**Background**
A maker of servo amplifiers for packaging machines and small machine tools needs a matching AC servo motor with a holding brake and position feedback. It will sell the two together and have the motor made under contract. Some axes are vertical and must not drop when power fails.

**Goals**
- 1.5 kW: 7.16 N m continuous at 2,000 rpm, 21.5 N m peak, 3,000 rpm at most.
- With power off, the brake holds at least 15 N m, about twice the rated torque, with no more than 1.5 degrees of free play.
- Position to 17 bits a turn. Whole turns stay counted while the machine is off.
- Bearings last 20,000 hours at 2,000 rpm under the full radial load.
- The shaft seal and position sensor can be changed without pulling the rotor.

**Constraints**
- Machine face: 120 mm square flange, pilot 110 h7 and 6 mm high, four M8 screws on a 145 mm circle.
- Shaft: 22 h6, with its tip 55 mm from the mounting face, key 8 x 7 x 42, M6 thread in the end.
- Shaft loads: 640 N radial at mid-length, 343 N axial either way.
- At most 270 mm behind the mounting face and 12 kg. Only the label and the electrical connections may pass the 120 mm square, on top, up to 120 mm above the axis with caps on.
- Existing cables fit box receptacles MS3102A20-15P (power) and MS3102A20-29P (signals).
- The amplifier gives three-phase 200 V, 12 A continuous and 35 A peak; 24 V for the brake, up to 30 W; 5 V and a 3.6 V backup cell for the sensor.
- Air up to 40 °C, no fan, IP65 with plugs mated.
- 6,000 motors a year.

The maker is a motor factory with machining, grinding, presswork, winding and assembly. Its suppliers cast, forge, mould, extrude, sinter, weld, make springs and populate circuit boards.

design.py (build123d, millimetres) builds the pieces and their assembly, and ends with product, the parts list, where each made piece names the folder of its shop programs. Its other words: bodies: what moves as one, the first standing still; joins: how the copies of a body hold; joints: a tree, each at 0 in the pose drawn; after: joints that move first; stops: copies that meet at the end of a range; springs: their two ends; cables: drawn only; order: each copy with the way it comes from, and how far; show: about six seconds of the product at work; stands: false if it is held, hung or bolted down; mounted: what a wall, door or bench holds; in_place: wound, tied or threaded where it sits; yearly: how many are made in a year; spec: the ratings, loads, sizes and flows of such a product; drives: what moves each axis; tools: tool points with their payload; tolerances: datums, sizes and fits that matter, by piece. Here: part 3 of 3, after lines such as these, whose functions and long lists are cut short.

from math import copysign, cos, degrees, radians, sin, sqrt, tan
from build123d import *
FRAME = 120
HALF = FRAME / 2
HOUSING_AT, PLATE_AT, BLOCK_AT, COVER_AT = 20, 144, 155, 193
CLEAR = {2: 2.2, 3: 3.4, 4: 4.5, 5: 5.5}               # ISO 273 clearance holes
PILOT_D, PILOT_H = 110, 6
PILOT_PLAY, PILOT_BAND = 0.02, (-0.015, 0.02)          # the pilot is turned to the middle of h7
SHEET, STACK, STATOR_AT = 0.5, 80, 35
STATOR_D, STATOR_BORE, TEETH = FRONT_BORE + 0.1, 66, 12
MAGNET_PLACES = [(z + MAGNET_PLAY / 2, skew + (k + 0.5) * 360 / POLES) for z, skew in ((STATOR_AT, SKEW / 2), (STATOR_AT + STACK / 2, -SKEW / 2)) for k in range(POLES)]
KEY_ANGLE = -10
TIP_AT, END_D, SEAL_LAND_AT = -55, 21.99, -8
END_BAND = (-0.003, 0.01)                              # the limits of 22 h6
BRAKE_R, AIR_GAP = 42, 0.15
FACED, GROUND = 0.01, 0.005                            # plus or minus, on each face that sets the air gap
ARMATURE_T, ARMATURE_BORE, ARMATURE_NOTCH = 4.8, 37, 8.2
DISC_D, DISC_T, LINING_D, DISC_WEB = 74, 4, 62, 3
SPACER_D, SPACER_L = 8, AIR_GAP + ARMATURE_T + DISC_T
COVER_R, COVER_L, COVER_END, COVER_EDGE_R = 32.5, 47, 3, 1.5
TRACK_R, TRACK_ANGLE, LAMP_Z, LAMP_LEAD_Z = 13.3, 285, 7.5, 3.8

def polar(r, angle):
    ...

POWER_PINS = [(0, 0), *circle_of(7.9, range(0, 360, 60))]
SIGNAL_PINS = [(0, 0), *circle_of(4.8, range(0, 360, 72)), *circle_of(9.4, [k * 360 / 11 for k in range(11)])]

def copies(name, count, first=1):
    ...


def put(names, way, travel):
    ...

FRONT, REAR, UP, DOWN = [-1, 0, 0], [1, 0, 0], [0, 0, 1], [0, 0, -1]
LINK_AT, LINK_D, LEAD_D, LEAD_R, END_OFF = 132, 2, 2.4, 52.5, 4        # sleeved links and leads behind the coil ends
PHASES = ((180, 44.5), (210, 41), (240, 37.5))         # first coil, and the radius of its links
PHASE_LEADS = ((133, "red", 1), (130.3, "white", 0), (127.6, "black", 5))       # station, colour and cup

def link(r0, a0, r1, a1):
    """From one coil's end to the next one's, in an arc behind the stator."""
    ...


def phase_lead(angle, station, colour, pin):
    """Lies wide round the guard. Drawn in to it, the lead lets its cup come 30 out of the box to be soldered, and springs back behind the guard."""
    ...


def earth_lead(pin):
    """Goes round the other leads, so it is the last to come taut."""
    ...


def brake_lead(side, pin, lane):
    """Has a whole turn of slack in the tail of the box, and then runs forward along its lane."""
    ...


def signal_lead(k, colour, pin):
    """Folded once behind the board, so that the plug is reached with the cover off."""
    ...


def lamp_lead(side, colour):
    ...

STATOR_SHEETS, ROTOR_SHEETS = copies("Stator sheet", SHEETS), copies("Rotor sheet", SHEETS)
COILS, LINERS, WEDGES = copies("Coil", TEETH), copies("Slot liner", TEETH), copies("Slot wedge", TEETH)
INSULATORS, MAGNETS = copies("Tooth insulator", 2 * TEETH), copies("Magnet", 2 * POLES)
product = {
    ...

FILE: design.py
    # Supply, all from the amplifier in its cabinet, which has the fuses, the overload cut-out, the brake's surge suppressor,
    # and the stop circuit that cuts the phases and the brake's 24 V:
    #   200 V three-phase, 9.5 A rated and 28.5 A peak when hot: power receptacle, three leads of 2 mm2, twelve coils in star
    #   protective earth: power receptacle, 2 mm2 lead, ring lug under a screw and lock washer of its own
    #   24 V, 0.92 A: power receptacle, two leads of 0.5 mm2, brake coil
    #   5 V, 0.1 A, RS-485 pair and screen, and a 3.6 V battery pair that gives 10 uA while the 5 V is off: encoder receptacle, seven leads of 0.14 mm2, plug, encoder board
    #   4.7 V behind the board's inlet diode, regulated up to 20 mA: encoder board, two leads, lamp
    "cables": [
        *[phase_lead(angle, *lead) for (angle, _), lead in zip(PHASES, PHASE_LEADS)],
        *[link(r, angle - 90 * k - END_OFF, r, angle - 90 * (k + 1) + END_OFF) for angle, r in PHASES for k in range(3)],
        *[link(r0 - LINK_D / 2, a0 + 90 - END_OFF, r1 - LINK_D / 2, a1 + 90 - END_OFF) for (a0, r0), (a1, r1) in zip(PHASES, PHASES[1:])],
        earth_lead(6), brake_lead(1, 2, POWER_PINS[2][1]), brake_lead(-1, 3, POWER_PINS[2][1] / 2),
        *[signal_lead(k, colour, SIGNAL_PINS[pin]) for k, (colour, pin) in enumerate((("red", 2), ("black", 7), ("blue", 3), ("purple", 1), ("orange", 0), ("brown", 5), ("green", 4)))],
        lamp_lead(1, "red"), lamp_lead(-1, "black"),
    ],
    # Every screw but the earth's is set in medium thread locker, and every O-ring is greased. Leads are threaded, laced and soldered as their pieces go on
    "order": [
        {"group": "stator", "steps": [
            *[put(sheet, REAR, 5) for sheet in STATOR_SHEETS],
            put(LINERS, REAR, STACK + 10), put(INSULATORS[:TEETH], FRONT, 15), put(INSULATORS[TEETH:], REAR, 15), {"put": COILS, "in_place": "wound"},
            put(WEDGES, REAR, STACK + 20), put("Lead guard-1", REAR, 15)]},
        # The pin is the key on which the stack slides into the hot housing.
        {"put": ["Housing-1"]}, put("Stator pin-1", UP, 15), put("@stator", FRONT, 130), put("Window sleeve-1", UP, 10),
        {"group": "flange", "steps": [
            {"put": ["Flange shield-1"]}, put("Front dowel-1", REAR, 25), put("Front O-ring-1", REAR, 20),
            put(["Front bearing inner-1", "Front bearing outer-1"], REAR, 35), put("Bearing retainer-1", REAR, 20),
            put(copies("Sealing ring", 3), FRONT, 10), put(copies("Retainer screw", 3), FRONT, 35)]},
        {"group": "rotor", "steps": [
            {"put": ["Shaft-1"]}, put("Balance ring-1", REAR, 185), *[put(sheet, REAR, 180) for sheet in ROTOR_SHEETS],
            put("Rear balance ring-1", REAR, 100),
            *[put(magnet, [0, *polar(1, KEY_ANGLE + angle)], 10) for magnet, (_, angle) in zip(MAGNETS, MAGNET_PLACES)], {"put": ["Magnet band-1"], "in_place": "wound"},
            # A tube reaches through the seal's seat and presses on the front bearing's inner ring.
            put(["Rear bearing inner-1", "Rear bearing outer-1"], REAR, 80), put("@flange", FRONT, 95), put("Front circlip-1", FRONT, 60)]},
        put("@rotor", FRONT, 200), put(copies("Body screw", 4), FRONT, 40), put("Shaft seal-1", FRONT, 60),
        {"group": "plate", "steps": [
            {"put": ["Bearing plate-1"]}, put("Rear dowel-1", REAR, 25), put("Rear O-ring-1", FRONT, 15), put("Wave washer-1", FRONT, 20), put("Creep O-ring-1", FRONT, 10)]},
        put("@plate", REAR, 85), put(copies("Body screw", 4, 5), REAR, 30),
        {"group": "field", "steps": [{"put": ["Brake body-1"]}, put("Brake coil-1", REAR, 20), put("Brake sleeve-1", UP, 15)]},
        put("@field", REAR, 60), put(copies("Brake screw", 3), REAR, 30),
        put("Hub key-1", [0, *polar(1, 90 + KEY_ANGLE)], 5), put("Brake hub-1", REAR, 45), put("Hub circlip-1", REAR, 30),
        put(copies("Brake spring", 6), REAR, 20), put("Armature-1", REAR, 40), put(copies("Spacer", 3), REAR, 15), put("Friction disc-1", REAR, 40),
        put("Fixed plate-1", REAR, 35), put(copies("Spacer screw", 3), REAR, 25),
        {"group": "block", "steps": [{"put": ["Brake housing-1"]}, put("Dust seal-1", REAR, 15), put("Cover O-ring-1", REAR, 10)]},
        put("@block", REAR, 60), put(copies("Rear screw", 4), REAR, 50),
        {"group": "board", "steps": [{"put": ["Encoder board-1"]}, put("Detector-1", FRONT, 5), put("Index mask-1", FRONT, 5), put("Header-1", REAR, 5)]},
        # The disc is pushed true by its centring track, to 3 um on the turning spindle, before its adhesive is cured by light.
        {"group": "spindle", "steps": [
            {"put": ["Encoder hub-1"]}, put(["Encoder bearing inner-2", "Encoder bearing outer-2"], FRONT, 15), put("Bearing spacer-1", FRONT, 10), put("Preload washer-1", FRONT, 10),
            put(["Encoder bearing inner-1", "Encoder bearing outer-1"], FRONT, 10), put("Code disc-1", REAR, 10), put("Turn magnet-1", REAR, 10)]},
        # The outer rings are bonded while the washer spreads them, so the preload stays in the spindle.
        {"group": "encoder", "steps": [
            {"put": ["Encoder body-1"]}, put(copies("Board dowel", 2), REAR, 10), put("Lamp-1", FRONT, 15), put("Lamp sleeve-1", [0, *polar(1, TRACK_ANGLE)], 10),
            put("@spindle", REAR, 20), put("@board", REAR, 10), put(copies("Board screw", 3), REAR, 10),
            put("Encoder spring-1", FRONT, 5), put(copies("Spring screw", 2), FRONT, 10)]},
        # The centre screw clamps the hub as it stands. The end test turns the motor against a master encoder, and writes the magnets' zero and the error curve to the EEPROM. It also proves 15 N m on the closed brake.
        put("@encoder", REAR, 20), put(copies("Encoder screw", 3), REAR, 30), put("Centre screw-1", REAR, 25), put("Plug-1", REAR, 10),
        put("Encoder cover-1", REAR, 45), put(copies("Cover screw", 4), REAR, 15),
        put("Receptacle gasket-2", UP, 10), put(copies("Gasket stop", 4, 5), UP, 10), put("Encoder receptacle-1", UP, 20), put(copies("Receptacle screw", 4), UP, 15),
        put("Box gasket-1", UP, 10), put(copies("Box spacer", 4), UP, 10), put("Earth lug-1", UP, 10), put("Lock washer-1", UP, 10), put("Earth screw-1", UP, 10), put("Power box-1", UP, 15),
        put("Receptacle gasket-1", UP, 10), put(copies("Gasket stop", 4), UP, 10), put("Power receptacle-1", UP, 20), put(copies("Box screw", 4), UP, 35),
        put("Label-1", UP, 10), put(copies("Dust cap", 2), UP, 20), put("Key-1", [0, *polar(1, 90 + KEY_ANGLE)], 10),
    ],
    "show": [
        {"move": {"brake": AIR_GAP}, "seconds": 0.4},
        {"move": {"shaft": 1080}, "seconds": 2.4},
        {"move": {"shaft": 990}, "seconds": 0.6},
        {"move": {"shaft": 900}, "seconds": 0.6},
        {"move": {"shaft": 0}, "seconds": 2},
        {"move": {"brake": 0}, "seconds": 0.4},
    ],
    "tolerances": {
        **{piece: {"datums": [[r, 0, 0]], "features": [{"at": [r, 0, z], "place": limit} for z in (0, length)]}
           for piece, r, length, limit in (("Spacer", (CLEAR[4] + SPACER_D) / 4, SPACER_L, FACED), ("Friction disc", (LINING_D + DISC_D) / 4, DISC_T, FACED),
                                           ("Armature", (LINING_D + DISC_D) / 4, ARMATURE_T, GROUND))},
        "Flange shield": {"features": [{"at": [(PILOT_D - PILOT_PLAY) / 2, 0, -PILOT_H / 2], "size": list(PILOT_BAND)}]},
        "Shaft": {"features": [{"at": [END_D / 2, 0, TIP_AT / 2], "size": list(END_BAND)}]},
    },
    "stands": False,
    "mounted": ["Flange shield-1"],
    "spec": {
        "size": [COVER_AT + COVER_L - TIP_AT, FRAME, 166],
        "grams": 10600,
        "volts": 200, "watts": 1500, "ip": 65,
        "mates": [["Flange shield-1", "PCD 145"], ["Shaft-1", "M6"]],
        "loads": [{"on": "Shaft-1", "newtons": 640, "way": DOWN, "at": [TIP_AT / 2, 0, HALF]}, {"on": "Shaft-1", "newtons": 343, "way": REAR, "at": [TIP_AT, 0, HALF]},
                  {"joint": "shaft", "newton_metres": 21.5}],
    },
}
